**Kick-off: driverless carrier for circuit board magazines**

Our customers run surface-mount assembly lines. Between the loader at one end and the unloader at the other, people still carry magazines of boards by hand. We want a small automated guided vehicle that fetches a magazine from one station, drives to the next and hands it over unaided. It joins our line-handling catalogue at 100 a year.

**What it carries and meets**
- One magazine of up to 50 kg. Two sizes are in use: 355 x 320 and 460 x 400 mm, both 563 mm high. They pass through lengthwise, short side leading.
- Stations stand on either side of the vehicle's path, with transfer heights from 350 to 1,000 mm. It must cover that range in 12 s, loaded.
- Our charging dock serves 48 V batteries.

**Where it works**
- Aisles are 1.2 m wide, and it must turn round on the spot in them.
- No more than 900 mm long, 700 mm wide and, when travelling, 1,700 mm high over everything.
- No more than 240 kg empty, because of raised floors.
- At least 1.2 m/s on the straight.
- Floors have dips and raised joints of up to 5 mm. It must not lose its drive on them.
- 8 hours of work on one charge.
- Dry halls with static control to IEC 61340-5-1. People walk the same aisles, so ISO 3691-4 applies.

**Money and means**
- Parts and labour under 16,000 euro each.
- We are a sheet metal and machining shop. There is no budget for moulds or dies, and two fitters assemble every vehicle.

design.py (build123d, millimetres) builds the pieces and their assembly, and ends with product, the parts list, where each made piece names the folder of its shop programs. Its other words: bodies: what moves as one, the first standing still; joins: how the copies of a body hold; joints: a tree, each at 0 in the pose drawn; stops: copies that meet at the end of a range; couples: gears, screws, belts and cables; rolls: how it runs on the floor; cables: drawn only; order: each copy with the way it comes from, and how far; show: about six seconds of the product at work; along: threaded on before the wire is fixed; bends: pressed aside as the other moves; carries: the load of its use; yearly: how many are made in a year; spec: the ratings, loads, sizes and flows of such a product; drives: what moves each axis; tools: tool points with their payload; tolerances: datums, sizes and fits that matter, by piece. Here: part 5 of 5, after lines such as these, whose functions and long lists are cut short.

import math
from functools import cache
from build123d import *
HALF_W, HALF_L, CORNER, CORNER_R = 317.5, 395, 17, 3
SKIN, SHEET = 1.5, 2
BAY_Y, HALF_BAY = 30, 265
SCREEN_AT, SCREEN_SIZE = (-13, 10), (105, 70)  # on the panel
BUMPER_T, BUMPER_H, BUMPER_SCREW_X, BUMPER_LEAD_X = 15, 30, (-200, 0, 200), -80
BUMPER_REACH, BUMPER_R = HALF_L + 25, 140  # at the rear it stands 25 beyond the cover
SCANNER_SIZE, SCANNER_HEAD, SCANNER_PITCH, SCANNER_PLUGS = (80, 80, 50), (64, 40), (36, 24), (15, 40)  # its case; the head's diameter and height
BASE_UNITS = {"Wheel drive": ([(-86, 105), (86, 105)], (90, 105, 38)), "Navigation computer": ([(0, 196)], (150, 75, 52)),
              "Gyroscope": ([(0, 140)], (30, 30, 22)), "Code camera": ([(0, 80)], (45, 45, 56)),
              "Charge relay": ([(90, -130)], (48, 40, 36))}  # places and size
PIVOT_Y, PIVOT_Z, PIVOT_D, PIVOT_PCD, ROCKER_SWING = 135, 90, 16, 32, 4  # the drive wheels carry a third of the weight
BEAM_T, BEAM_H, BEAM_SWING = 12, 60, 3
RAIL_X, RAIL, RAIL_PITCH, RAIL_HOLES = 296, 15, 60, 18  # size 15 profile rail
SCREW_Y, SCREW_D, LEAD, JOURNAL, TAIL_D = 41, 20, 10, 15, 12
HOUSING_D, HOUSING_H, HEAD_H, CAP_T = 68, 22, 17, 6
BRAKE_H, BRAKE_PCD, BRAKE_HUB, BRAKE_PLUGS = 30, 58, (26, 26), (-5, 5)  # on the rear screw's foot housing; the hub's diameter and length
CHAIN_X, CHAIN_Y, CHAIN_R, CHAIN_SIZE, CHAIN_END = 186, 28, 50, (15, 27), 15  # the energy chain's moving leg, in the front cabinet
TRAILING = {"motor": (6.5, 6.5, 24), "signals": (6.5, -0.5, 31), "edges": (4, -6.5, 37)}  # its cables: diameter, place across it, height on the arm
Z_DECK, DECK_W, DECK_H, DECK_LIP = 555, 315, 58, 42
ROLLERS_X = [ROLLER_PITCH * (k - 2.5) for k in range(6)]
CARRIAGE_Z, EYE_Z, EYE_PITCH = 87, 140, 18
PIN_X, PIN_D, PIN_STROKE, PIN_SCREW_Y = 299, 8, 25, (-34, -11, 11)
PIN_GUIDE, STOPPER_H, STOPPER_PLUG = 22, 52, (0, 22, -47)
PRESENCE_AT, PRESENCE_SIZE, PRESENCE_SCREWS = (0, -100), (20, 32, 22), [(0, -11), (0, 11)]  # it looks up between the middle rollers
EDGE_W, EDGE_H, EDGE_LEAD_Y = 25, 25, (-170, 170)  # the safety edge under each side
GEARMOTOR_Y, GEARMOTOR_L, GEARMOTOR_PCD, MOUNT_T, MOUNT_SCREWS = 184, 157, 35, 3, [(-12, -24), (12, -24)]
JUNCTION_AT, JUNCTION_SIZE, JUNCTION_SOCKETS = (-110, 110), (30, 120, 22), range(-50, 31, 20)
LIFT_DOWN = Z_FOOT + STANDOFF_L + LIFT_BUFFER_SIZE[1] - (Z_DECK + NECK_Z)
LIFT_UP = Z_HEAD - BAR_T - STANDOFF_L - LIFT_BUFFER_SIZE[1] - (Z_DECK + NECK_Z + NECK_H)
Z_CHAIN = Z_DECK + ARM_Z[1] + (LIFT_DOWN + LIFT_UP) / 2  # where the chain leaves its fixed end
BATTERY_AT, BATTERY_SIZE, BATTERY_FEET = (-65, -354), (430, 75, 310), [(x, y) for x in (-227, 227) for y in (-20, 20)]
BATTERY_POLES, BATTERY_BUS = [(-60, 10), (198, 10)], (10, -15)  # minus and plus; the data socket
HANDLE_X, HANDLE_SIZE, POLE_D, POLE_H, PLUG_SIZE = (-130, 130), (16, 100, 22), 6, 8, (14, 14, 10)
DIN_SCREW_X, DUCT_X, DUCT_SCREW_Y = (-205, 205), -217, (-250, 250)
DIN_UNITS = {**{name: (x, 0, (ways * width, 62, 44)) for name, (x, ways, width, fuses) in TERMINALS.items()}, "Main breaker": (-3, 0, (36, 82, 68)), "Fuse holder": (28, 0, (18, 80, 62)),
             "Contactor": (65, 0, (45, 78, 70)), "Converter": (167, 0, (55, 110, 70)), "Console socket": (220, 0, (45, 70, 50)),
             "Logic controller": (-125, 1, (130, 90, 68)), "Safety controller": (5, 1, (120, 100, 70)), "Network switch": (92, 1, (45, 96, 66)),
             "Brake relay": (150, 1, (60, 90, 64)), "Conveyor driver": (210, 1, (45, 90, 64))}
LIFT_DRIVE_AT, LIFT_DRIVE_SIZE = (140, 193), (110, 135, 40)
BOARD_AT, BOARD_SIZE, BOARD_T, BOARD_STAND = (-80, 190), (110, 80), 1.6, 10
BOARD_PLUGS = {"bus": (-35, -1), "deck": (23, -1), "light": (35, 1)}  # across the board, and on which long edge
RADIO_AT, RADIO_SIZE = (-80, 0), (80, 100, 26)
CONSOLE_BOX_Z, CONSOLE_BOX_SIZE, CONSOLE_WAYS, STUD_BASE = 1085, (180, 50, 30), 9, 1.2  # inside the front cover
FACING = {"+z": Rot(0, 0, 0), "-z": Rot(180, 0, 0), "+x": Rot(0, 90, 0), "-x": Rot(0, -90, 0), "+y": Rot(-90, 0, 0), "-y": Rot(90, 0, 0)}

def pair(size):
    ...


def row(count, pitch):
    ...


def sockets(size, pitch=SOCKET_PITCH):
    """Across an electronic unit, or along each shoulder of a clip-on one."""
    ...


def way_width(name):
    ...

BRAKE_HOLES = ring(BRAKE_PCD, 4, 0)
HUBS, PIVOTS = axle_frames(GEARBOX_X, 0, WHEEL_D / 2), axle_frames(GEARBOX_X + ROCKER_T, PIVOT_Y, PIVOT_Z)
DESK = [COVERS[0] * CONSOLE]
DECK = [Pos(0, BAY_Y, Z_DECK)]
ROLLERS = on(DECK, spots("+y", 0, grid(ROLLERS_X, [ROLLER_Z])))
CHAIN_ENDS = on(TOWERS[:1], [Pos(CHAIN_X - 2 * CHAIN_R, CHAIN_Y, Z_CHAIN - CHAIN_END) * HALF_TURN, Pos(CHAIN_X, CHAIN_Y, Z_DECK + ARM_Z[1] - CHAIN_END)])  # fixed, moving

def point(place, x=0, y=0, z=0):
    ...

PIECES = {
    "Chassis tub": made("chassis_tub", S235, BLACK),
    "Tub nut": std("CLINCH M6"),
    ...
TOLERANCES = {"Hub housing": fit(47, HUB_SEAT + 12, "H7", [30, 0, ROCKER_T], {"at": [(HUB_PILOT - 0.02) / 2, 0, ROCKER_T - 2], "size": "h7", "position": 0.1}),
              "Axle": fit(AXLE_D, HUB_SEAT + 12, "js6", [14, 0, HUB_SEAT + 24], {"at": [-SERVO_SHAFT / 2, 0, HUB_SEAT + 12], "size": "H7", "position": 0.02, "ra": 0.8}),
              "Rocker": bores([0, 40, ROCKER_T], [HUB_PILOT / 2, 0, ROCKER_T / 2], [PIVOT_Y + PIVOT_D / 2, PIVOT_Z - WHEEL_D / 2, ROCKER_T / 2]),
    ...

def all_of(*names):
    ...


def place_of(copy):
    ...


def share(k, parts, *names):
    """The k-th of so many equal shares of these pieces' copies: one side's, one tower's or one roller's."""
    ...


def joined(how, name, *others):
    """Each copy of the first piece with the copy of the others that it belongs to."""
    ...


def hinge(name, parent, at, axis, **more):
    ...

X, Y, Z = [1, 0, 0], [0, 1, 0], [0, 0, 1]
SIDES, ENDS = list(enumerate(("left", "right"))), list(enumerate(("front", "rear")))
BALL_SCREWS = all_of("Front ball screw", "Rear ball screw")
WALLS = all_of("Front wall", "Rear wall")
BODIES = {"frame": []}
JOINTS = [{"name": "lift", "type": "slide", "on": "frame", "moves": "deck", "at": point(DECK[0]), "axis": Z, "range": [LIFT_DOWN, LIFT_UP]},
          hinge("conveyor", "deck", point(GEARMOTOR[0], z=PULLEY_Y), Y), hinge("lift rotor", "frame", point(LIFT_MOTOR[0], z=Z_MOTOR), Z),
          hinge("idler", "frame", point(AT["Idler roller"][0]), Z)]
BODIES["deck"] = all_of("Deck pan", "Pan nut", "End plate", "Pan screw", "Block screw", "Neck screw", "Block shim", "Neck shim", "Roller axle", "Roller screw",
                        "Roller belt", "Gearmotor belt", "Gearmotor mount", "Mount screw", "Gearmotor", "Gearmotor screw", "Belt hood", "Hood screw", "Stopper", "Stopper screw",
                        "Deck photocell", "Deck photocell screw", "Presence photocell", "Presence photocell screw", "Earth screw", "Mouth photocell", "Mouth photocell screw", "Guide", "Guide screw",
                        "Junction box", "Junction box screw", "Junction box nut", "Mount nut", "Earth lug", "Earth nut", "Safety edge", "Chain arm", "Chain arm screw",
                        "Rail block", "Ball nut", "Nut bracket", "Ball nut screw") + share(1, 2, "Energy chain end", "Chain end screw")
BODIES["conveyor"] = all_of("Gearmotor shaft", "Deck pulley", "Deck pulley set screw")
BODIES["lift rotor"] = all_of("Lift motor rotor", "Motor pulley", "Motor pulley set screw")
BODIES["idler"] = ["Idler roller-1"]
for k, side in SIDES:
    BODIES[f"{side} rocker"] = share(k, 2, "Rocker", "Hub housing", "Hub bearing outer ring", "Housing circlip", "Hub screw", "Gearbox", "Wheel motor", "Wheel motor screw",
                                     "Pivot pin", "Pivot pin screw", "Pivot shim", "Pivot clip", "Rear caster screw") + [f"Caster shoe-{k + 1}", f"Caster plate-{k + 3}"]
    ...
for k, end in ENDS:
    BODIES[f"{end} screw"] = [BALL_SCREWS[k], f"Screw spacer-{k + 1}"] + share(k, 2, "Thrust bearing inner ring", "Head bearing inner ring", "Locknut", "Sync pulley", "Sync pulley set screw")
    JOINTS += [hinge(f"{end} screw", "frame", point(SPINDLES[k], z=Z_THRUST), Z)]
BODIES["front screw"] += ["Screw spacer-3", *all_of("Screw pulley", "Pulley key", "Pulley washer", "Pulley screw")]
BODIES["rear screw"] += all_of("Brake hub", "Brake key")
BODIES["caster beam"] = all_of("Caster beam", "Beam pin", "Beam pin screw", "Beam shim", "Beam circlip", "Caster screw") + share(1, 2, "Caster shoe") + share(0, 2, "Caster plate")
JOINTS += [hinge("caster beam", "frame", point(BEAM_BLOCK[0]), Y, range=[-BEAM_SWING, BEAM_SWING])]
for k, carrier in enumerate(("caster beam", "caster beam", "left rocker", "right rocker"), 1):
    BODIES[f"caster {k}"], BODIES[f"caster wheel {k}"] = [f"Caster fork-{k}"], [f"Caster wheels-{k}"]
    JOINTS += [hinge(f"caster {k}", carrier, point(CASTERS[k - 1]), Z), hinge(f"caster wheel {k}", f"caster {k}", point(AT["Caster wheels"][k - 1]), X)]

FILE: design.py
for k in range(1, 7):
    BODIES[f"roller {k}"] = [f"Roller tube-{k}", f"Roller head-{k}"]
    JOINTS += [hinge(f"roller {k}", "deck", point(ROLLERS[k - 1]), Y)]

COUPLES = [
    *({"follows": f"{side} rotor", "drive": f"{side} wheel", "ratio": 15, "between": share(k, 2, "Gearbox input", "Gearbox output"), "unit": True} for k, side in SIDES),
    {"follows": "front screw", "drive": "lift", "ratio": -360 / LEAD, "between": [BALL_SCREWS[0], "Ball nut-1"], "unit": True},
    {"follows": "rear screw", "drive": "front screw", "between": ["Sync pulley-2", "Sync pulley-1"], "belt": "Sync belt-1"},
    # The idler runs on the belt's back, so it turns the other way; the belt is not crossed
    {"follows": "idler", "drive": "front screw", "between": ["Idler roller-1", "Sync pulley-1"], "belt": "Sync belt-1", "crossed": True},
    {"follows": "lift rotor", "drive": "front screw", "between": ["Motor pulley-1", "Screw pulley-1"], "belt": "Lift belt-1"},
    *({"follows": f"roller {k}", "drive": "conveyor", "between": [f"Roller head-{k}", "Deck pulley-1"], "belt": f"Gearmotor belt-{k - 2}"} for k in (3, 4)),
    *({"follows": f"roller {k}", "drive": f"roller {j}", "between": [f"Roller head-{k}", f"Roller head-{j}"], "belt": f"Roller belt-{belt}"}
      for k, j, belt in ((2, 3, 2), (1, 2, 1), (5, 4, 3), (6, 5, 4))),
]

# MIG fillets on caster beam, rockers and towers, the head ribs stitched on both sides; TIG seams, ground flush, on covers and skirt. The console box's studs are bonded after coating, which leaves the face unmarked.
JOINS = [
    *([shoe, carrier, "weld"] for shoe, carrier in zip(all_of("Caster shoe"), all_of("Rocker") + 2 * all_of("Caster beam"))), *joined("weld", "Upright", "Foot bar", "Head bar"), *joined("weld", "Head rib", "Head bar"),
    *joined("weld", "Recess pan", "Front skirt"), *joined("weld", "Front lid", "Front cover"), *joined("weld", "Console cheek", "Front cover"), *joined("weld", "Rear lid", "Rear cover"),
    *joined("press", "Beam bush", "Beam block"), *joined("press", "Beam dowel", "Beam block"), *joined("press", "Pivot bush", "Pivot block"), *joined("press", "Stop dowel", "Pivot block"), *joined("press", "Stop sleeve", "Stop dowel"),
    *joined("press", "Pivot dowel", "Pivot block"),
    *joined("press", "Hub bearing inner ring", "Axle"), *([f"Head bearing inner ring-{k + 1}", BALL_SCREWS[k], "press"] for k, end in ENDS), *joined("press", "Tower dowel", "Base plate"),
    *joined("press", "Tower diamond pin", "Base plate"), *joined("press", "Loom bushing", "Foot bar"), *joined("press", "Battery plug", "Battery"), *joined("press", "Chain guide nut", "Chain guide"),
    *joined("press", "Isolator nut", "Service panel"), *joined("press", "Pan nut", "Deck pan"), *joined("press", "Board standoff", "Electrical plate"),
    *joined("press", "Tub nut", "Chassis tub"), *joined("press", "Guard nut", "Belt guard"), *joined("press", "Header nut", "Header"), *joined("press", "Mount nut", "Gearmotor mount"),
    *joined("press", "Junction box nut", "Deck pan"), *joined("press", "Electrical plate nut", "Electrical plate"), *joined("press", "Radio plate nut", "Radio plate"),
    *([f"Slot brush-{k + 1}", WALLS[k], "glue"] for k, end in ENDS), *joined("glue", "Arm brush", "Front wall"),
    *joined("glue", "Safety edge", "Deck pan"), *joined("glue", "Console stud", "Front cover"),
    *joined("glue", "Screen", "Operator panel"), *joined("glue", "Panel key", "Operator panel"),  # they come fitted in the bought panel
    *([copy, f"DIN rail-{row + 1}", "clamp"] for name, (x, row, size) in DIN_UNITS.items() for copy in all_of(name)),
]


# ---------------------------------------------------------------- Order of assembly
def put(copies, way=None, travel=40):
    return {"put": copies, **({"from": way, "travel": travel} if way else {})}


def way_of(place, sign=1):
    """The z axis of a place."""
    return [round(sign * v, 5) for v in place.z_axis.direction]


def driven(copies, travel=40):
    """Screws, nuts and pins come along their own axes: a step for each direction."""
    ways = {}
    for copy in copies:
        ways.setdefault(tuple(way_of(place_of(copy))), []).append(copy)
    return [put(alike, list(way), travel) for way, alike in ways.items()]


def group(name, *steps):
    return {"group": name, "steps": list(steps)}


def wound(copies):
    """The belts are endless, and are laid over their pulleys while these are slack."""
    return [{"put": [copy], "in_place": "wound"} for copy in copies]


def scaled(way, by):
    return [by * v for v in way]


DOWN, BACK = scaled(Z, -1), scaled(Y, -1)


def under_deck(copies, aside):
    """Screws come in at the bay's mouth, so far aside that they pass the rails."""
    return {"put": copies, "path": [[0, 0, 40], [0, aside, 40], [700, aside, 40]]}


def wheel_drive_steps(k, side):
    mine, out, inward = lambda *names: share(k, 2, *names), way_of(HUBS[k]), way_of(HUBS[k], -1)
    bearings = list(zip(mine("Hub bearing inner ring"), mine("Hub bearing outer ring")))
    return [
        group(f"{side} hub", put(mine("Hub housing")), *(put(list(rings), out) for rings in bearings), put(mine("Housing circlip"), out, 10),
              put(mine("Axle"), out), put(mine("Axle circlip"), inward, 10)),
        group(f"{side} pivot", put(mine("Pivot block")), *driven(mine("Pivot bush")), put(mine("Pivot dowel"), DOWN, 20), put(mine("Stop dowel"), out), put(mine("Stop sleeve"), out)),
        group(f"{side} wheel drive", put(mine("Rocker")), put([f"Caster shoe-{k + 1}"], out, 100),
              put(mine("Gearbox", "Gearbox output", "Gearbox input"), inward), put([f"@{side} hub"], out), *driven(mine("Hub screw")),
              put(mine("Wheel motor", "Wheel motor rotor"), inward), *driven(mine("Wheel motor screw")), put(mine("Pivot pin"), out, 80), *driven(mine("Pivot pin screw")),
              put([f"@{side} pivot"], inward, 70), put(mine("Pivot shim"), inward, 10), put(mine("Pivot clip"), Z, 25)),
        put([f"@{side} wheel drive"], Z, 200), put(mine("Wheel rim", "Tyre"), out, 120), *driven(mine("Wheel screw"), 90),
    ]


def tower_steps(k, end):
    mine, behind = lambda *names: share(k, 2, *names), scaled(Y, 2 * k - 1)
    bay = scaled(behind, -1)
    covered = [copy for copy in mine("Rail screw") if abs(point(place_of(copy))[2] - Z_DECK - CARRIAGE_Z) < RAIL_PITCH]  # the blocks slide aside for these
    thrust = list(zip(mine("Thrust bearing inner ring"), mine("Thrust bearing outer ring")))[::-1]
    brake = [put(["Brake key-1"], X, 10), put(all_of("Screw brake", "Brake hub"), DOWN, 120)] if end == "rear" else []
    screws = [{"put": [copy], "path": [[0, 0, 30], [round(3 * x), round(3 * y), 30]]} for copy, (x, y) in zip(all_of("Brake screw"), BRAKE_HOLES) if brake]
    return [
        group(f"{end} spindle", put([BALL_SCREWS[k], *mine("Ball nut")]), put(mine("Nut bracket"), DOWN, 550), *driven(mine("Ball nut screw")),
              put(mine("Head housing"), Z, 50), put(mine("Head bearing inner ring", "Head bearing outer ring"), Z, 50), *brake, put([f"Screw spacer-{k + 1}"], DOWN, 100),
              put(mine("Bearing cap"), DOWN, 80), *screws,
              *(put(list(rings), DOWN, 70) for rings in thrust), put(mine("Foot housing"), DOWN, 70), put(mine("Locknut"), DOWN, 50)),
        group(f"{end} tower", put(mine("Foot bar")), put(mine("Upright"), Z), put(mine("Head bar"), Z), put(mine("Head rib"), DOWN), put([WALLS[k]], bay, 60),
              *({"put": step["put"], "path": [scaled(step["from"], 20), [20 * step["from"][0], 80 * behind[1], 0]]} for step in driven(mine("Wall screw"))),
              put(mine("Slot brush"), behind, 100), *(put(share(2 * k + j, 4, "Rail", "Rail block"), bay) for j in (0, 1)),
              put([copy for copy in mine("Rail screw") if copy not in covered], bay), {**put(covered, bay), "aside": {copy: [0, 0, 120] for copy in mine("Rail block")}},
              put(mine("Rail stop", "Top buffer"), bay),
              *driven(mine("Rail stop screw", "Top buffer screw")), put(mine("Loom bushing"), Z), put([f"@{end} spindle"], behind, 120),
              *driven(mine("Head housing washer")), *driven(mine("Foot housing screw", "Head housing screw")), put(mine("Sync pulley"), DOWN), *driven(mine("Sync pulley set screw"))),
        put([f"@{end} tower"], Z, 60), *driven(mine("Tower screw")),
    ]


def roller_steps():
    """The rollers hang on their front screws, only started, and their rear ends swing together: so the belts go on over the free pulleys, the inner lane first.
    The gear motor is screwed down and the rear end plate goes on after that. To change a belt the deck comes out and that plate off."""
    rollers = [{"put": share(k, 6, "Roller tube", "Roller head", "Roller axle"), "path": [[-x / 50, 0, 0], [-x / 50, 0, 150]]} for k, x in enumerate(ROLLERS_X)]
    inner, outer = ["Gearmotor belt-2", "Roller belt-2", "Roller belt-4"], ["Gearmotor belt-1", "Roller belt-3", "Roller belt-1"]
    return [*end_plate_steps(*ENDS[0]), *rollers, *driven(all_of("Roller screw")[1::2]), *wound(inner + outer), *driven(all_of("Mount screw")),
            *end_plate_steps(*ENDS[1]), *driven(all_of("Roller screw")[::2]), put(["Belt hood-1"], Z, 80), *driven(all_of("Hood screw"))]


def end_plate_steps(k, end):
    mine, inward = lambda *names: share(k, 2, *names), scaled(Y, 1 - 2 * k)
    return [group(f"{end} end plate", put(mine("End plate")), put(mine("Mouth photocell"), inward), *driven(mine("Mouth photocell screw"))),
            put([f"@{end} end plate"], scaled(inward, -1)), *driven(mine("Pan screw"))]


ORDER = [
    put(["Chassis tub-1"]), *driven(all_of("Tub nut"), 20),
    *(step for k, side in SIDES for step in wheel_drive_steps(k, side)), *driven(all_of("Pivot block screw")),
    group("funnel", put(["Charge funnel-1"]), *driven(all_of("Charge contact"), 20), *driven(all_of("Contact washer"), 20), *driven(all_of("Contact nut"), 20),
          *driven(all_of("Contact lock nut"), 20)),
    put(["@funnel"], Z, 150), *driven(all_of("Funnel screw")),
    *(group(f"{end} scanner", put(share(k, 2, "Scanner bracket")), put(share(k, 2, "Laser scanner"), Z, 100), *driven(share(k, 2, "Scanner screw"))) for k, end in ENDS),
    put(["@front scanner"], Z, 150), put(["@rear scanner"], Z, 150), *driven(all_of("Scanner bracket screw")),
    put(all_of(*BASE_UNITS), Z, 150), *driven(all_of("Base unit screw")), put(["Drain strap-1"], DOWN), *driven(all_of("Drain strap screw")),
    put(["Bond lug-1"], Z), *driven(all_of("Bond screw")),
    group("beam pivot", put(["Beam block-1"]), *driven(all_of("Beam bush")), put(all_of("Beam dowel"), DOWN, 20)),
    group("caster beam", put(["Caster beam-1"]), put(share(1, 2, "Caster shoe"), BACK), put(["Beam pin-1"], Y, 80), *driven(all_of("Beam pin screw")),
          put(["@beam pivot"], BACK, 70), put(["Beam shim-1"], BACK, 10), put(["Beam circlip-1"], BACK, 10)),
    put(["@caster beam"], Z, 150), *driven(all_of("Beam block screw")),
    *(put(share(k, 4, "Caster plate", "Caster fork", "Caster wheels"), DOWN, 60) for k in range(4)), *driven(all_of("Caster screw", "Rear caster screw")),

    # The lift is built and set on trestles, with its underside open. The towers stand on their pins as made; the gaps at the deck's ends are gauged and shimmed.
    # The deck is levelled by moving the lower belt on, 0.45 a tooth, and the idler is set. One rail is clocked straight; the other three are tightened block by block as the deck runs up.
    # With the deck down the ball nuts are tightened from above and the foot housings from below, and with it up the head housings. Guard and bay floor go on later.
    group("lift", put(["Base plate-1"]), put(all_of("Tower dowel", "Tower diamond pin"), Z, 30), *(step for k, end in ENDS for step in tower_steps(k, end)),
          put(["Screw spacer-3"], Z), put(["Pulley key-1"], scaled(X, -1), 10), put(["Screw pulley-1"], Z), put(["Pulley washer-1"], Z), *driven(all_of("Pulley screw")),
          group("lift motor", put(["Motor bracket-1"]), put(all_of("Lift motor", "Lift motor rotor"), DOWN), *driven(all_of("Lift motor screw")),
                put(["Motor pulley-1"], Z, 30), *driven(all_of("Motor pulley set screw"), 10)),
          put(["@lift motor"], BACK, 150), *wound(["Lift belt-1"]), put(all_of("Motor bracket washer"), Z), *driven(all_of("Motor bracket screw")),
          *wound(["Sync belt-1"]), put(all_of("Idler stud", "Idler roller"), DOWN), {"put": all_of("Idler screw"), "path": [[0, 0, 30], [0, -150, 30]]},
          {"put": ["Limit bracket-1"], "path": [[0, 0, 15], [0, -80, 15]]}, put(["Limit bracket-2"], BACK, 80), *driven(all_of("Limit bracket screw")), put(all_of("Limit switch nut")[::2], BACK, 60),
          *driven(all_of("Limit switch"), 50), *driven(all_of("Limit switch nut")[1::2]),
          *({"put": share(2 * j + k, 4, "Buffer standoff"), "path": [[0, 0, z], [0, 240 * k - 120, z]]} for k, end in ENDS for j, z in enumerate((15, -15))), *driven(all_of("Lift buffer", "Beam buffer")),
          group("deck", put(["Deck pan-1"]), *driven(all_of("Pan nut", "Junction box nut"), 20),
                *(step for k, side in SIDES for step in (put(share(k, 2, "Stopper", "Stop pin"), scaled(X, 1 - 2 * k), 60),
                                                         {"put": share(k, 2, "Deck photocell"), "path": [[0, 0, -5], [60 - 120 * k, 0, -5]]})),
                put(["Junction box-1", "Presence photocell-1"], Z, 80), *driven(all_of("Stopper screw", "Deck photocell screw", "Presence photocell screw", "Earth screw", "Junction box screw")),
                *driven(all_of("Earth lug"), 15), *driven(all_of("Earth nut"), 15),
                group("gearmotor", put(["Gearmotor mount-1"]), *driven(all_of("Mount nut"), 20), put(all_of("Gearmotor", "Gearmotor shaft"), BACK, 60), *driven(all_of("Gearmotor screw")),
                      put(["Deck pulley-1"], Y), *driven(all_of("Deck pulley set screw"))),
                put(["@gearmotor"], Z, 80), *roller_steps(), put(all_of("Safety edge"), DOWN)),
          put(["@deck"], X, 700), put(all_of("Block shim")[::3], X, 60), put(all_of("Block shim")[1:3], scaled(X, -1), 60), put(all_of("Neck shim"), Z, 60),
          *driven(all_of("Block screw", "Neck screw"), 30)),
    put(["@lift"], Z, 100), under_deck(all_of("Tub screw"), 0), under_deck(all_of("Post screw"), 25),
    group("guard", put(["Belt guard-1"]), *driven(all_of("Guard nut"), 20)), put(["@guard"], Y, 750), under_deck(all_of("Guard screw"), 0),
    put(["Bay floor-1"], X, 700), under_deck(all_of("Floor screw"), 18),
    {"put": ["Chain arm-1"], "path": [[0, 0, 150], [0, 100, 150]]}, *driven(all_of("Chain arm screw"), 30), put(["Arm brush-1"], BACK, 100),
    group("chain guide", put(["Chain guide-1"]), *driven(all_of("Chain guide nut"), 20)), put(["@chain guide"], BACK, 100), *driven(all_of("Chain guide screw")),
    put(all_of("Energy chain end"), BACK, 80), *driven(all_of("Chain end screw"), 20), put(all_of("Guide"), Z, 60), *driven(all_of("Guide screw")),
    put(["Battery-1"], BACK, 120), *driven(all_of("Battery screw")), put(all_of("Battery plug"), Z),

    group("electrics", put(["Electrical plate-1"]), put(all_of("Board standoff", "Electrical plate nut"), Y), put(all_of("DIN rail", "Cable duct", "Lift drive", "IO board"), BACK),
          *driven(all_of("DIN rail screw", "Duct screw", "Lift drive screw", "Board screw")), *(put(all_of(name), X, 450) for name in DIN_UNITS)),
    put(["@electrics"], BACK, 100), *driven(all_of("Electrical plate screw")),
    group("service panel", put(["Service panel-1"]), *driven(all_of("Isolator nut"), 20), put(all_of("Battery isolator", "Isolator knob"), X, 60),
          *driven(all_of("Isolator screw", "Charge socket", "Brake release switch", "Rescue socket")), *driven(all_of("Charge socket nut", "Service nut"))),
    put(["@service panel"], BACK, 120), *driven(all_of("Service panel screw")),
    group("radio plate", put(["Radio plate-1"]), *driven(all_of("Radio plate nut"), 20)), put(["@radio plate"], Y), *driven(all_of("Radio plate screw")), put(["Wi-Fi client-1"], Y), *driven(all_of("Wi-Fi client screw")),
    group("header", put(["Header-1"]), *driven(all_of("Header nut"), 20)), put(["@header"], Z), *driven(all_of("Header screw"), 20),
    group("front cabinet", put(["Front cover-1"]), put(all_of("Console cheek"), BACK, 80), put(["Front lid-1"], Z), *driven(all_of("Console stud")),
          put(["Console box-1"], Y), *driven(all_of("Console box washer"), 15), *driven(all_of("Console box nut"), 15),
          put(all_of("Operator panel", "Screen", "Panel key"), way_of(DESK[0])), *driven(all_of("Keypad", "Halt button", "Reset button", "Start button", "Mode selector")),
          put(all_of("Front stop button", "Front stop head"), way_of(DESK[0]), 50), *driven(all_of("Console screw", "Button nut") + ["Stop button nut-1"]),
          put(all_of("Stack light base", "Stack light lens", "Stack light cap"), Z), *driven(all_of("Stack light nut"), 15)),
    group("rear cabinet", put(["Rear cover-1"]), put(["Rear lid-1"], Z), put(all_of("Stop legend ring", "Antenna"), Z), put(all_of("Rear stop button", "Rear stop head"), Z, 50),
          *driven(all_of("Antenna nut") + ["Stop button nut-2"])),
    put(["@front cabinet"], BACK, 200), put(["@rear cabinet"], Y, 200), *driven(all_of("Cover screw"), 20),
    *(put(share(k, 2, "Lid shim"), scaled(Y, 1 - 2 * k)) for k, end in ENDS), *driven(all_of("Lid screw"), 20),
    group("front apron", put(["Front skirt-1"]), put(["Recess pan-1"], Y)), group("rear apron", put(["Rear skirt-1"]), put(["Bumper-1"], Y, 120), *driven(all_of("Bumper screw"))),
    *({"put": [f"@{end} apron"], "path": [[0, 0, -4], [0, 300 * k - 150, -4]]} for k, end in ENDS),
    *({"put": [f"Side skirt-{k + 1}"], "path": [[0, 0, -4], [100 - 200 * k, 0, -4]]} for k, side in SIDES), *driven(all_of("Skirt screw"), 20),
]

# ---------------------------------------------------------------- Cables
# Rails
#   48 V, 30 Ah: one fused battery. Plus -> isolator on the service panel -> 40 A breaker; minus -> return bar. These leads are single cores of 10 mm2.
#   Its protection board counts the charge over a shunt, and reports it with cell voltages and temperatures on CAN: the logic controller sends the vehicle to charge at 20%.
#   Charging, 15 A, behind the isolator: contacts -> charge relay with its 20 A fuse, which the logic controller closes only when docked, so the contacts are dead on the move.
#   The fused charge socket needs no relay: a hand charger there wakes a flat battery and runs the controls.
#   48 V drive rail, 40 A: breaker -> two contactors in series -> drive fuse block -> wheel drives, lift drive (20 A fuses; 15 A each, 30 A peak), conveyor driver (5 A).
#   24 V control rail, 10 A: breaker -> 6 A fuse -> converter -> control fuse block -> computer, both controllers, switch, brake relay, release switch. 5 V, 0.1 A: on the IO board.
#   Both rails have their 0 V on the return bar. Each cable from a fuse block has both leads, and a way of its own. The selector's off position shuts the converter down.
#   The frame floats from 0 V, so a first fault to it draws no current. The earth terminal bonds chassis, electrical plate and, by a lead from the signal cable's screen, the deck.
# Loads
#   Wheel and lift motors: a screened cable of 4 x 1.5 mm2 and an encoder cable from their own drives, which hang on the logic controller's CAN bus. The lift drive reads both limit switches.
#   The brakes of these motors and of the rear screw (0.4 A each): a lead each from the brake relay, which only the safety controller closes. No drive can hold a brake open.
#   Gear motor, its Hall encoder and its brake: the conveyor driver, by one cable in the energy chain.
#   Stoppers (0.4 A each): junction box, a second cable in the chain, IO board. The board also switches lamp and buzzer.
#   A pin goes down only while the board feeds 24 V to its stopper's input: a broken or earthed lead leaves it up.
#   Scanners' data, gyroscope and code camera: navigation computer. Wi-Fi client: the switch, with power.
#   Panel, keypad, buttons, selector, front stop button and lamp: console box, one plugged cable, console socket. Its loop lets the cover stand 600 off; the rear cover's leads have loops too.
# Safety controller
#   One cable to each drive carries its two torque-off channels, its 24 V logic supply and its encoder output, so the wheel counts survive every stop.
#   One cable to each scanner carries its two outputs and the field selection, which follows the measured wheel speeds: 1.6 m ahead at 1.5 m/s, down to a docking field under 0.1 m/s.
#   A person in a field: the drives brake at 1 m/s2 under its watch, then torque goes off and the brakes close. The vehicle goes on by itself 2 s after the field is clear.
#   Stop button or bumper: the same ramp, 1.5 s at most and cut short if it is missed; then torque off, brake relay and both contactors, until the reset button is pressed.
#   Safety edges under the deck, by the chain's third cable: the drive stops the deck within 3 and lifts it 50. If that is missed, torque goes off and both brakes close:
#   12 in all from 100 mm/s, within the edges' 15 of overtravel. The deck moves at 30 mm/s over the last 150 at each end.
#   The lift has a brake and an encoder at each end of its train, in the motor and on the rear screw. If they differ by 1 mm both brakes close, and either belt may have failed:
#   The brake release switch takes the drives' torque off and opens the wheel brakes alone, from the 24 V rail or, with a flat battery, from the rescue socket.
POWER, CONTROL, DATA, EARTH = "black rubber", "#55585e rubber", "#1f7a52 rubber", "#9ab820 rubber"
BODY_OF = {copy: body for body, copies in BODIES.items() for copy in copies}
BEND = 3.5  # radius, in cable diameters
Z_UNDER = Z_DECK + SHEET + 5  # leads run under the rollers


def end(copy, way, *at):
    """Where a cable leaves a piece, in the piece's coordinates: its body, the point and the direction."""
    place = place_of(copy) * Pos(*at) * FACING[way]
    return BODY_OF.get(copy, "frame"), place.position, place.z_axis.direction


def terminal(copy, k, way):
    name = copy.rpartition("-")[0]
    size = DIN_UNITS[name][2]
    return end(copy, way, sockets(size, way_width(name))[k], size[1] / 2 * (1 if way == "+y" else -1), 23)


def port(copy, k):
    size = BASE_UNITS.get(copy.rpartition("-")[0], (None, LIFT_DRIVE_SIZE))[1]
    return end(copy, "+z", sockets(size)[k], -size[1] / 3, size[2] + 6)


def pole(k):
    """Minus, 1, or plus, 2."""
    return end(f"Battery plug-{k}", "-y", 0, -PLUG_SIZE[1], PLUG_SIZE[2] / 2)


def scanner(k, plug):
    return end(f"Laser scanner-{k}", "+x", SCANNER_SIZE[0] / 2 + 7, SCANNER_PLUGS[plug], SCANNER_SIZE[2] / 2)


def screw_brake(plug):
    return end("Screw brake-1", "+x", HOUSING_D / 2 + 4, BRAKE_PLUGS[plug], 8)


def console(k):
    width, length, height = CONSOLE_BOX_SIZE
    return end("Console box-1", "+y", -row(CONSOLE_WAYS, width / CONSOLE_WAYS)[k], length / 2 + 4, height - 8)


def isolator(s):
    """Its stud on the battery's side, -1, or on the load's."""
    return end("Battery isolator-1", "-z", 12 * s, 0, -48)


def edge(k, j):
    return end(f"Safety edge-{k}", "+z", 0, EDGE_LEAD_Y[j], SHEET)


def header(name):
    x, edge = BOARD_PLUGS[name]
    return end("IO board-1", "+y" if edge > 0 else "-y", x, edge * BOARD_SIZE[1] / 2, BOARD_T + 3)


def junction(s, k):
    return end("Junction box-1", "+x" if s > 0 else "-x", s * (JUNCTION_SIZE[0] / 2 + 4), JUNCTION_SOCKETS[k], 5)


def cable(d, finish, start, route, stop):
    """Each word of the route moves to the coordinates that it names, or to the far end's; after a bar the cable lies on the far end's body."""
    body, corners = start[0], [(start[0], start[1])]
    if max(abs(v) for v in start[2]) < 0.999:
        corners.append((body, start[1] + start[2] * 2 * d))
    for word in route.split():
        if word == "|":
            body = stop[0]
            continue
        to = {move[0]: float(move[1:] or tuple(stop[1])["xyz".index(move[0])]) for move in word.split(",")}
        corners.append((body, Vector(*(to.get(axis, v) for axis, v in zip("xyz", corners[-1][1])))))
    corners.append(stop[:2])
    through = [start]
    for (_, a), (body, p), (_, b) in zip(corners, corners[1:], corners[2:]):
        u, v = (p - a).normalized(), (b - p).normalized()
        half = math.radians(u.get_angle(v) / 2)
        lead, bulge = BEND * d * math.tan(half), BEND * d * (1 / math.cos(half) - 1)
        arc = [(body, p - u * lead, u), (body, p + (v - u).normalized() * bulge, (u + v).normalized()), (body, p + v * lead, v)]
        through += [step for step in arc if min((step[1] - other[1]).length for other in (through[-1], stop)) > 1]
    through.append((stop[0], stop[1], -stop[2]))
    return {"d": d, "finish": finish, "through": [[body, [round(c, 2) for c in p], [round(c, 3) for c in way]] for body, p, way in through]}


def over_chain(lead, across=0):
    """Puts the chain's standing loop into a cable that runs up to its fixed end and on from its moving end."""
    (x0, y, z0), (x1, _, z1) = (point(place, y=s * across, z=CHAIN_END) for place, s in zip(CHAIN_ENDS, (-1, 1)))
    level = (z0 + z1 + (LIFT_UP - LIFT_DOWN) / 2) / 2
    loop = [["frame", [x0, y, z0], Z], ["frame", [x0, y, level], Z], ["frame", [(x0 + x1) / 2, y, level + CHAIN_R], scaled(X, -1)], ["frame", [x1, y, level], DOWN], ["deck", [x1, y, z1], DOWN]]
    fixed, moving = ([step for step in lead["through"] if step[0] == body and (body == "deck" or step[1][2] < z0 or step[1][1] < y - 20)] for body in ("frame", "deck"))
    return {**lead, "through": fixed + loop + moving}


def trailing(name, finish, start, before, after, stop):
    """From the electrical plate round its lower edge, through the energy chain, and along the arm into the deck."""
    d, across, height = TRAILING[name]
    y, x = BAY_Y - HALF_BAY - CHAIN_Y - across, -CHAIN_X
    return over_chain(cable(d, finish, start, f"{before} x{x + 2 * CHAIN_R} y{y} z{Z_CHAIN + 100} x{x} | z{Z_DECK + height} {after}", stop), across)


PHASES, COIL, ENCODER = ("+y", 0, 42, -73), ("+y", 0, 38, -99), ("+y", 0, 38, -119)  # a servo motor's three plugs
BARREL = ("+z", 7, 0, 9.8)  # of a ring terminal
CABLES = [
    # Supply
    cable(8, POWER, pole(2), "x178 z", isolator(-1)),
    cable(8, POWER, pole(1), "x,y", terminal("Return bar-1", 0, "-y")),
    cable(8, POWER, isolator(1), "x190 z560 x,y", terminal("Main breaker-1", 0, "-y")),
    cable(8, POWER, terminal("Main breaker-1", 0, "+y"), "z735 x", terminal("Contactor-1", 0, "+y")),
    cable(8, POWER, terminal("Contactor-1", 0, "-y"), "z595 x", terminal("Contactor-2", 2, "-y")),
    cable(8, POWER, terminal("Contactor-2", 2, "+y"), "z750 x", terminal("Drive fuse block-1", 0, "+y")),
    cable(8, POWER, terminal("Return bar-1", 2, "+y"), "z725 x", terminal("Drive fuse block-1", 1, "+y")),
    cable(7, POWER, terminal("Drive fuse block-1", 2, "-y"), "z540 x-120,y-272 z145 x,y", port("Wheel drive-1", 0)),
    cable(7, POWER, terminal("Drive fuse block-1", 3, "-y"), "z540 x140 y-270 z155 x,y", port("Wheel drive-2", 5)),
    cable(7, POWER, terminal("Drive fuse block-1", 4, "+y"), "z765 y-387 z x", port("Lift drive-1", 0)),
    cable(5, POWER, terminal("Drive fuse block-1", 5, "+y"), "z735 y-372 x z775 y", terminal("Conveyor driver-1", 2, "-y")),
    cable(4, POWER, end("Charge contact-1", "-z", 0, 0, -16), "y-304 z125 x-165 y-270 z535 y x", terminal("Return bar-1", 1, "-y")),
    cable(4, POWER, end("Charge contact-2", "-z", 0, 0, -16), "y-304 z88 x20,y-293 z138 y-175 x y", port("Charge relay-1", 0)),
    cable(4, POWER, port("Charge relay-1", 2), "z142 x118,y-190 y-240 x150,y-275 x200 z345 y x205,z", isolator(1)),
    cable(4, POWER, end("Charge socket-1", "-z", -4, 0, -30), "x215 y,z", isolator(1)),
    cable(4, POWER, end("Charge socket-1", "-z", 4, 0, -30), "x200 z575 x,y", terminal("Return bar-1", 2, "-y")),
    cable(3, CONTROL, terminal("Logic controller-1", 2, "-y"), "z775 y-380 z532 x140 y-280 z148 x125,y-240 y-190 x,y", port("Charge relay-1", 1)),
    cable(4, DATA, end("Battery-1", "+z", *BATTERY_BUS, BATTERY_SIZE[2] + 10), "z770 x y", terminal("Logic controller-1", 4, "-y")),
    cable(4, POWER, terminal("Main breaker-1", 0, "+y"), "z720 x", terminal("Fuse holder-1", 0, "+y")),
    cable(4, POWER, terminal("Fuse holder-1", 0, "-y"), "z585 x", terminal("Converter-1", 0, "-y")),
    cable(4, POWER, terminal("Return bar-1", 1, "+y"), "z730 y-388 z570 x y", terminal("Converter-1", 1, "-y")),
    cable(5, POWER, terminal("Converter-1", 2, "-y"), "z580 x-25,y-376 x,y", terminal("Control fuse block-1", 0, "-y")),
    cable(3, POWER, terminal("Control fuse block-1", 1, "+y"), "z740 x,z760", terminal("Logic controller-1", 0, "-y")),
    cable(3, POWER, terminal("Control fuse block-1", 2, "+y"), "z715 y-380 z765 x y", terminal("Safety controller-1", 0, "-y")),
    cable(3, POWER, terminal("Control fuse block-1", 3, "+y"), "z725 y-365 x z775 y", terminal("Network switch-1", 0, "-y")),
    cable(3, POWER, terminal("Control fuse block-1", 4, "+y"), "z758 x", terminal("Brake relay-1", 0, "-y")),
    cable(4, POWER, terminal("Control fuse block-1", 5, "-y"), "z535 x-112,y-275 z145 x-25 y x", port("Navigation computer-1", 0)),
    cable(3, EARTH, terminal("Earth terminal-1", 0, "-y"), "z540 x-120,y-280 z150 x y", end("Bond lug-1", *BARREL)),
    # Motors, encoders and limit switches
    cable(9, POWER, port("Wheel drive-2", 1), "z155 x,y", end("Wheel motor-1", *PHASES)),
    cable(9, POWER, port("Wheel drive-1", 4), "z155 x,y", end("Wheel motor-2", *PHASES)),
    cable(4, DATA, port("Wheel drive-2", 0), "z140 x y", end("Wheel motor-1", *ENCODER)),
    cable(4, DATA, port("Wheel drive-1", 5), "z140 x y", end("Wheel motor-2", *ENCODER)),
    cable(9, POWER, port("Lift drive-1", 6), "y-389 z1100 x,z1160 z", end("Lift motor-1", *PHASES)),
    cable(4, DATA, port("Lift drive-1", 5), "y-375 z x", end("Lift motor-1", *ENCODER)),
    cable(3, CONTROL, end("Limit switch-1", "+z", 0, 0, 42), "x-100 y-295 z545 y-388 z785 x100 z x", port("Lift drive-1", 2)),
    cable(3, CONTROL, end("Limit switch-2", "+z", 0, 0, 42), "x-84 y-325 z1175 y-345,z1140 x20 z1030 y-375 x z", port("Lift drive-1", 3)),
    # Brakes
    cable(4, CONTROL, terminal("Brake relay-1", 1, "-y"), "z770 y-388 z540 y-265 x203 z160 y-30 x y", end("Wheel motor-1", *COIL)),
    cable(4, CONTROL, terminal("Brake relay-1", 2, "-y"), "z760 y-388 z545 x-168 y-270 z160 x-204 y-30 x y", end("Wheel motor-2", *COIL)),
    cable(4, CONTROL, terminal("Brake relay-1", 0, "+y"), "z920 y-380 x160 z x", end("Lift motor-1", *COIL)),
    cable(4, CONTROL, terminal("Brake relay-1", 3, "-y"), "z765 y-388 z530 y-275 x204 z170 y85 x140 y300 x110,y z", screw_brake(0)),
    cable(4, DATA, terminal("Safety controller-1", 7, "-y"), "z770 y-388 z535 x188 y-278 z153 x200,y-245 y80 x135 y280 x120,y320 z x90,y", screw_brake(1)),
    cable(3, CONTROL, terminal("Control fuse block-1", 6, "-y"), "z545 x222,y z", end("Brake release switch-1", "-z", 0, 4, -32)),
    cable(3, CONTROL, end("Rescue socket-1", "-z", 0, 0, -30), "x230 z", end("Brake release switch-1", "-z", 0, -4, -32)),
    cable(3, CONTROL, end("Brake release switch-1", "-z", -4, 0, -32), "x210 y-385 z915 x y", terminal("Brake relay-1", 3, "+y")),
    cable(3, CONTROL, end("Brake release switch-1", "-z", 4, 0, -32), "x200 y-388 z925 x y", terminal("Safety controller-1", 7, "+y")),
    over_chain({"d": CHAIN_SIZE[0], "finish": "black plastic", "through": []}),
    trailing("motor", POWER, terminal("Conveyor driver-1", 1, "-y"), "z770 y-388 z540", f"y-140 y-90,z{Z_UNDER} y-50 x y-5 y30,z", end("Gearmotor-1", "-z", 0, 0, -GEARMOTOR_L)),
    trailing("signals", CONTROL, header("deck"), "z960 y-388 z800 x-30,z740 z530", f"y-130 y-80,z{Z_UNDER} y-30 x y20 y50,z", end("Junction box-1", "-y", 0, -JUNCTION_SIZE[1] / 2 - 4, 6)),
    trailing("edges", CONTROL, terminal("Safety controller-1", 4, "+y"), "z915 y-388 z547", f"y-170 y-120,z{Z_UNDER} y-90 x-281 x,z{Z_UNDER + 25},y-105 y", edge(1, 0)),
    cable(3, CONTROL, edge(1, 1), f"z{Z_UNDER + 10} x-278,y207 x-262,z{Z_UNDER} x262 x278,z{Z_UNDER + 10} x,y", edge(2, 1)),
    cable(2, EARTH, header("deck"), f"z993 x-85,y-338 x{DUCT_X} z713 x,y", terminal("Earth terminal-1", 0, "+y")),
    cable(2, EARTH, end("Junction box-1", "-x", -JUNCTION_SIZE[0] / 2, 40, 5), f"x-175 z{Z_UNDER + 20} x", end("Earth lug-1", *BARREL)),
    cable(3, CONTROL, junction(1, 0), "x24 y", end("Presence photocell-1", "+x", PRESENCE_SIZE[0] / 2, 0, 5)),
    *(lead for k, s in enumerate((-1, 1)) for lead in (
        cable(3, CONTROL, junction(s, 1), f"x{s * 280} y-120 x,y-160 y", end(f"Mouth photocell-{2 - k}", "-y", 0, -13, 3.5)),
        cable(3, CONTROL, junction(s, 2), "x,z", end(f"Stopper-{k + 1}", "+y", *STOPPER_PLUG)),
        cable(3, CONTROL, junction(s, 3), "x y", end(f"Deck photocell-{k + 1}", "-z", s * 6, 10, -22)),
        cable(3, CONTROL, junction(s, 4), f"x{s * 280} y220 x,y", end(f"Mouth photocell-{3 + k}", "-y", 0, -13, 3.5)))),
    # Stop circuit
    cable(3, CONTROL, terminal("Safety controller-1", 1, "-y"), "z775 y-360 z725 x y", terminal("Contactor-1", 2, "+y")),
    cable(3, CONTROL, terminal("Safety controller-1", 2, "-y"), "z775 y-360 z730 x y", terminal("Contactor-2", 0, "+y")),
    cable(3, CONTROL, terminal("Safety controller-1", 6, "+y"), "z910 x", terminal("Brake relay-1", 1, "+y")),
    cable(5, CONTROL, terminal("Safety controller-1", 5, "-y"), "z770 y-388 z535 x-163 y-275 z153 x-198 y35 x y", port("Wheel drive-1", 1)),
    cable(5, CONTROL, terminal("Safety controller-1", 6, "-y"), "z770 y-388 z546 x195 y-260 z160 y35 x y", port("Wheel drive-2", 4)),
    cable(5, CONTROL, terminal("Safety controller-1", 5, "+y"), "z930 y-380 x z", port("Lift drive-1", 4)),
    cable(4, CONTROL, end("Rear stop button-1", "-z", 0, 0, -40), "z1000 x-90,y385 z1245 x-145,y330 z172 y220 x-110,y170 y-275 z545 y-388 z925 x y", terminal("Safety controller-1", 2, "+y")),
    cable(5, CONTROL, scanner(1, 0), "x-112 z540 y-388 z920 x y", terminal("Safety controller-1", 1, "+y")),
    cable(5, CONTROL, scanner(2, 0), "x0 y245 z140 x-30,y215 y-270 x-115 z530 y-388 z915 x y", terminal("Safety controller-1", 0, "+y")),
    cable(3, CONTROL, end("Bumper-1", "+y", BUMPER_LEAD_X, 0, BUMPER_H / 2), "y295 z140 y150 x-30 y-175 x-110 y-260 z540 y-375 z780 x y", terminal("Safety controller-1", 3, "-y")),
    cable(3, CONTROL, terminal("Logic controller-1", 3, "-y"), "z755 x", terminal("Safety controller-1", 4, "-y")),
    # Buses and network
    cable(4, DATA, terminal("Logic controller-1", 1, "-y"), "z780 y-375 z540 x-110 y-265 z132 x-28 y35 x y", port("Wheel drive-1", 2)),
    cable(4, DATA, port("Wheel drive-1", 3), "z125 y110 x y", port("Wheel drive-2", 2)),
    cable(4, DATA, terminal("Logic controller-1", 7, "-y"), "z770 y-388 x z", port("Lift drive-1", 1)),
    cable(3, CONTROL, terminal("Logic controller-1", 6, "-y"), "z780 y-360 x y", terminal("Conveyor driver-1", 0, "-y")),
    cable(4, DATA, terminal("Logic controller-1", 5, "-y"), "z775 y-370 x y", terminal("Network switch-1", 1, "-y")),
    cable(4, DATA, terminal("Logic controller-1", 4, "+y"), "z930 x,y,z965", header("bus")),
    cable(4, DATA, terminal("Network switch-1", 2, "-y"), "z780 y-375 x-107 z540 y-265 z140 x-20 y x", port("Navigation computer-1", 1)),
    cable(4, DATA, terminal("Network switch-1", 0, "+y"), "z910 y-388 z780 x-110 z535 y-275 z135 x-30 y100 x-100 z172 y220 x-135,y270 y330 z850 x,y",
          end("Wi-Fi client-1", "-y", 0, -RADIO_SIZE[1] / 2 - 6, RADIO_SIZE[2] / 2)),
    cable(4, DATA, scanner(1, 1), "x-10 y-286 y-262,z145 y x", port("Navigation computer-1", 9)),
    cable(4, DATA, scanner(2, 1), "x20 y250 z135 x,y", port("Navigation computer-1", 8)),
    cable(3, CONTROL, port("Gyroscope-1", 0), "z125 x,y", port("Navigation computer-1", 3)),
    cable(4, DATA, port("Code camera-1", 2), "z135 x,y", port("Navigation computer-1", 7)),
    cable(3, POWER, end("Antenna-1", "-z", 0, 0, -12), "z1270 y385 z850 x-180 z1080 x,y", end("Wi-Fi client-1", "+y", -RADIO_SIZE[0] / 4, RADIO_SIZE[1] / 2 + 6, RADIO_SIZE[2] / 2)),
    cable(3, POWER, end("Antenna-2", "-z", 0, 0, -12), "z1270 y385 z850 x-150 z1090 x,y", end("Wi-Fi client-1", "+y", RADIO_SIZE[0] / 4, RADIO_SIZE[1] / 2 + 6, RADIO_SIZE[2] / 2)),
    # Console and lamp
    cable(4, CONTROL, end("Stack light base-1", "-z", 0, 0, -12), "z1160 x,y", console(0)),
    cable(3, CONTROL, end("Halt button-1", "-y", 0, -7, -25), "z1185 x,y,z1150", console(1)),
    cable(4, DATA, end("Operator panel-1", "-y", SCREEN_AT[0], SCREEN_AT[1] - SCREEN_SIZE[1] / 2 + 1, -18), "z1200 x,y,z1150", console(2)),
    cable(3, CONTROL, end("Reset button-1", "-y", 0, -7, -25), "z1185 x,y,z1150", console(3)),
    cable(4, CONTROL, end("Front stop button-1", "-y", 0, -10, -32), "z1200 x,y,z1150", console(4)),
    cable(3, CONTROL, end("Start button-1", "-y", 0, -7, -25), "z1185 x,y,z1150", console(5)),
    cable(3, CONTROL, end("Mode selector-1", "-y", 0, -7, -25), "z1200 x,y,z1150", console(6)),
    cable(3, CONTROL, end("Keypad-1", "-y", 0, -20, -9), "z1265 x,y,z1240", console(7)),
    cable(3, CONTROL, end("Start button-2", "-y", 0, -7, -25), "z1185 x,y,z1150", console(8)),
    cable(9, CONTROL, end("Console box-1", "-y", 0, -CONSOLE_BOX_SIZE[1] / 2 - 4, CONSOLE_BOX_SIZE[2] / 2), "z1020 x275 z570 x,y", terminal("Console socket-1", 1, "-y")),
    cable(6, CONTROL, terminal("Console socket-1", 2, "+y"), "z740 y-386 z935 x y", terminal("Logic controller-1", 7, "+y")),
    cable(4, CONTROL, terminal("Console socket-1", 1, "+y"), "z730 y-388 z940 x y", terminal("Safety controller-1", 3, "+y")),
    cable(3, CONTROL, terminal("Console socket-1", 0, "+y"), "z735 x", terminal("Converter-1", 2, "+y")),
    cable(4, CONTROL, terminal("Console socket-1", 2, "-y"), "z605 y-380 z1130 y x", header("light")),
]

product = {
    "name": "Magazine handling AGV",
    "yearly": 100,
    "pieces": PIECES,
    "bodies": BODIES,
    "joins": JOINS,
    "joints": JOINTS,
    "couples": COUPLES,
    "stops": [{"joint": "lift", "at": LIFT_DOWN, "between": ["Nut bracket-1", "Lift buffer-1"]}, {"joint": "lift", "at": LIFT_UP, "between": ["Nut bracket-1", "Lift buffer-5"]},
              *({"joint": f"{side} rocker", "at": at, "between": share(k, 2, "Rocker", "Stop sleeve")} for k, side in SIDES for at in pair(2 * ROCKER_SWING)),
              *({"joint": "caster beam", "at": at, "between": ["Caster beam-1", buffer]} for at, buffer in zip((BEAM_SWING, -BEAM_SWING), all_of("Beam buffer"))),
              *({"joint": f"{side} stop pin", "at": at, "between": share(1 - k, 2, "Stop pin", "Stopper")} for k, side in SIDES for at in (-PIN_STROKE, 0))],
    "bends": [*(share(k, 2, "Slot brush", "Nut bracket") for k, end in ENDS), all_of("Arm brush", "Chain arm")],
    "drives": [*({"joint": f"{side} wheel", "by": share(k, 2, "Wheel motor", "Wheel motor rotor"), "rated": 17, "peak": 44, "speed": 1150, "brake": True} for k, side in SIDES),
               {"joint": "lift", "by": ["Lift motor-1", "Lift motor rotor-1"], "rated": 1600, "peak": 4000, "speed": 100, "brake": True},  # 1.27 N m x 45 / 20 on a lead of 10, at 90%
               {"joint": "conveyor", "by": ["Gearmotor-1", "Gearmotor shaft-1"], "rated": 4, "peak": 8, "speed": 600, "brake": True},
               *({"joint": f"{side} stop pin", "by": share(1 - k, 2, "Stopper", "Stop pin"), "rated": 40, "peak": 80, "speed": 50} for k, side in SIDES)],  # 2 W at the pin from 10
    "tools": [{"on": "Deck pan-1", "at": point(DECK[0], z=SHEET), "payload_kg": 50}],  # the magazine stands on the rollers above this point
    "carries": [{"on": all_of("Roller tube")[1:5], "newtons": 490}],
    "rolls": {"along": BACK, "wheels": [*([f"{side} wheel", f"Tyre-{k + 1}"] for k, side in SIDES), *([f"caster wheel {k}", f"Caster wheels-{k}"] for k in range(1, 5))]},
    "tolerances": TOLERANCES,
    "cables": CABLES,
    "order": ORDER,
    "show": [{"move": {"roll": 500}, "seconds": 1.3}, {"move": {"lift": 430}, "seconds": 1.2}, {"move": {"right stop pin": -PIN_STROKE}, "seconds": 0.3},
             {"move": {"conveyor": 1080}, "seconds": 1.2, "steady": True}, {"move": {"right stop pin": 0}, "seconds": 0.3}, {"move": {"lift": -325}, "seconds": 1.5},
             {"move": {"left stop pin": -PIN_STROKE}, "seconds": 0.3}, {"move": {"conveyor": 2160}, "seconds": 1, "steady": True},
             {"move": {"left stop pin": 0, "lift": 0, "roll": 0}, "seconds": 1.3}],
    "spec": {"grams": 200000, "size": [HALF_L + BUMPER_REACH, 2 * HALF_W, None], "volts": 48, "watts": 140, "run_hours": 8},
}
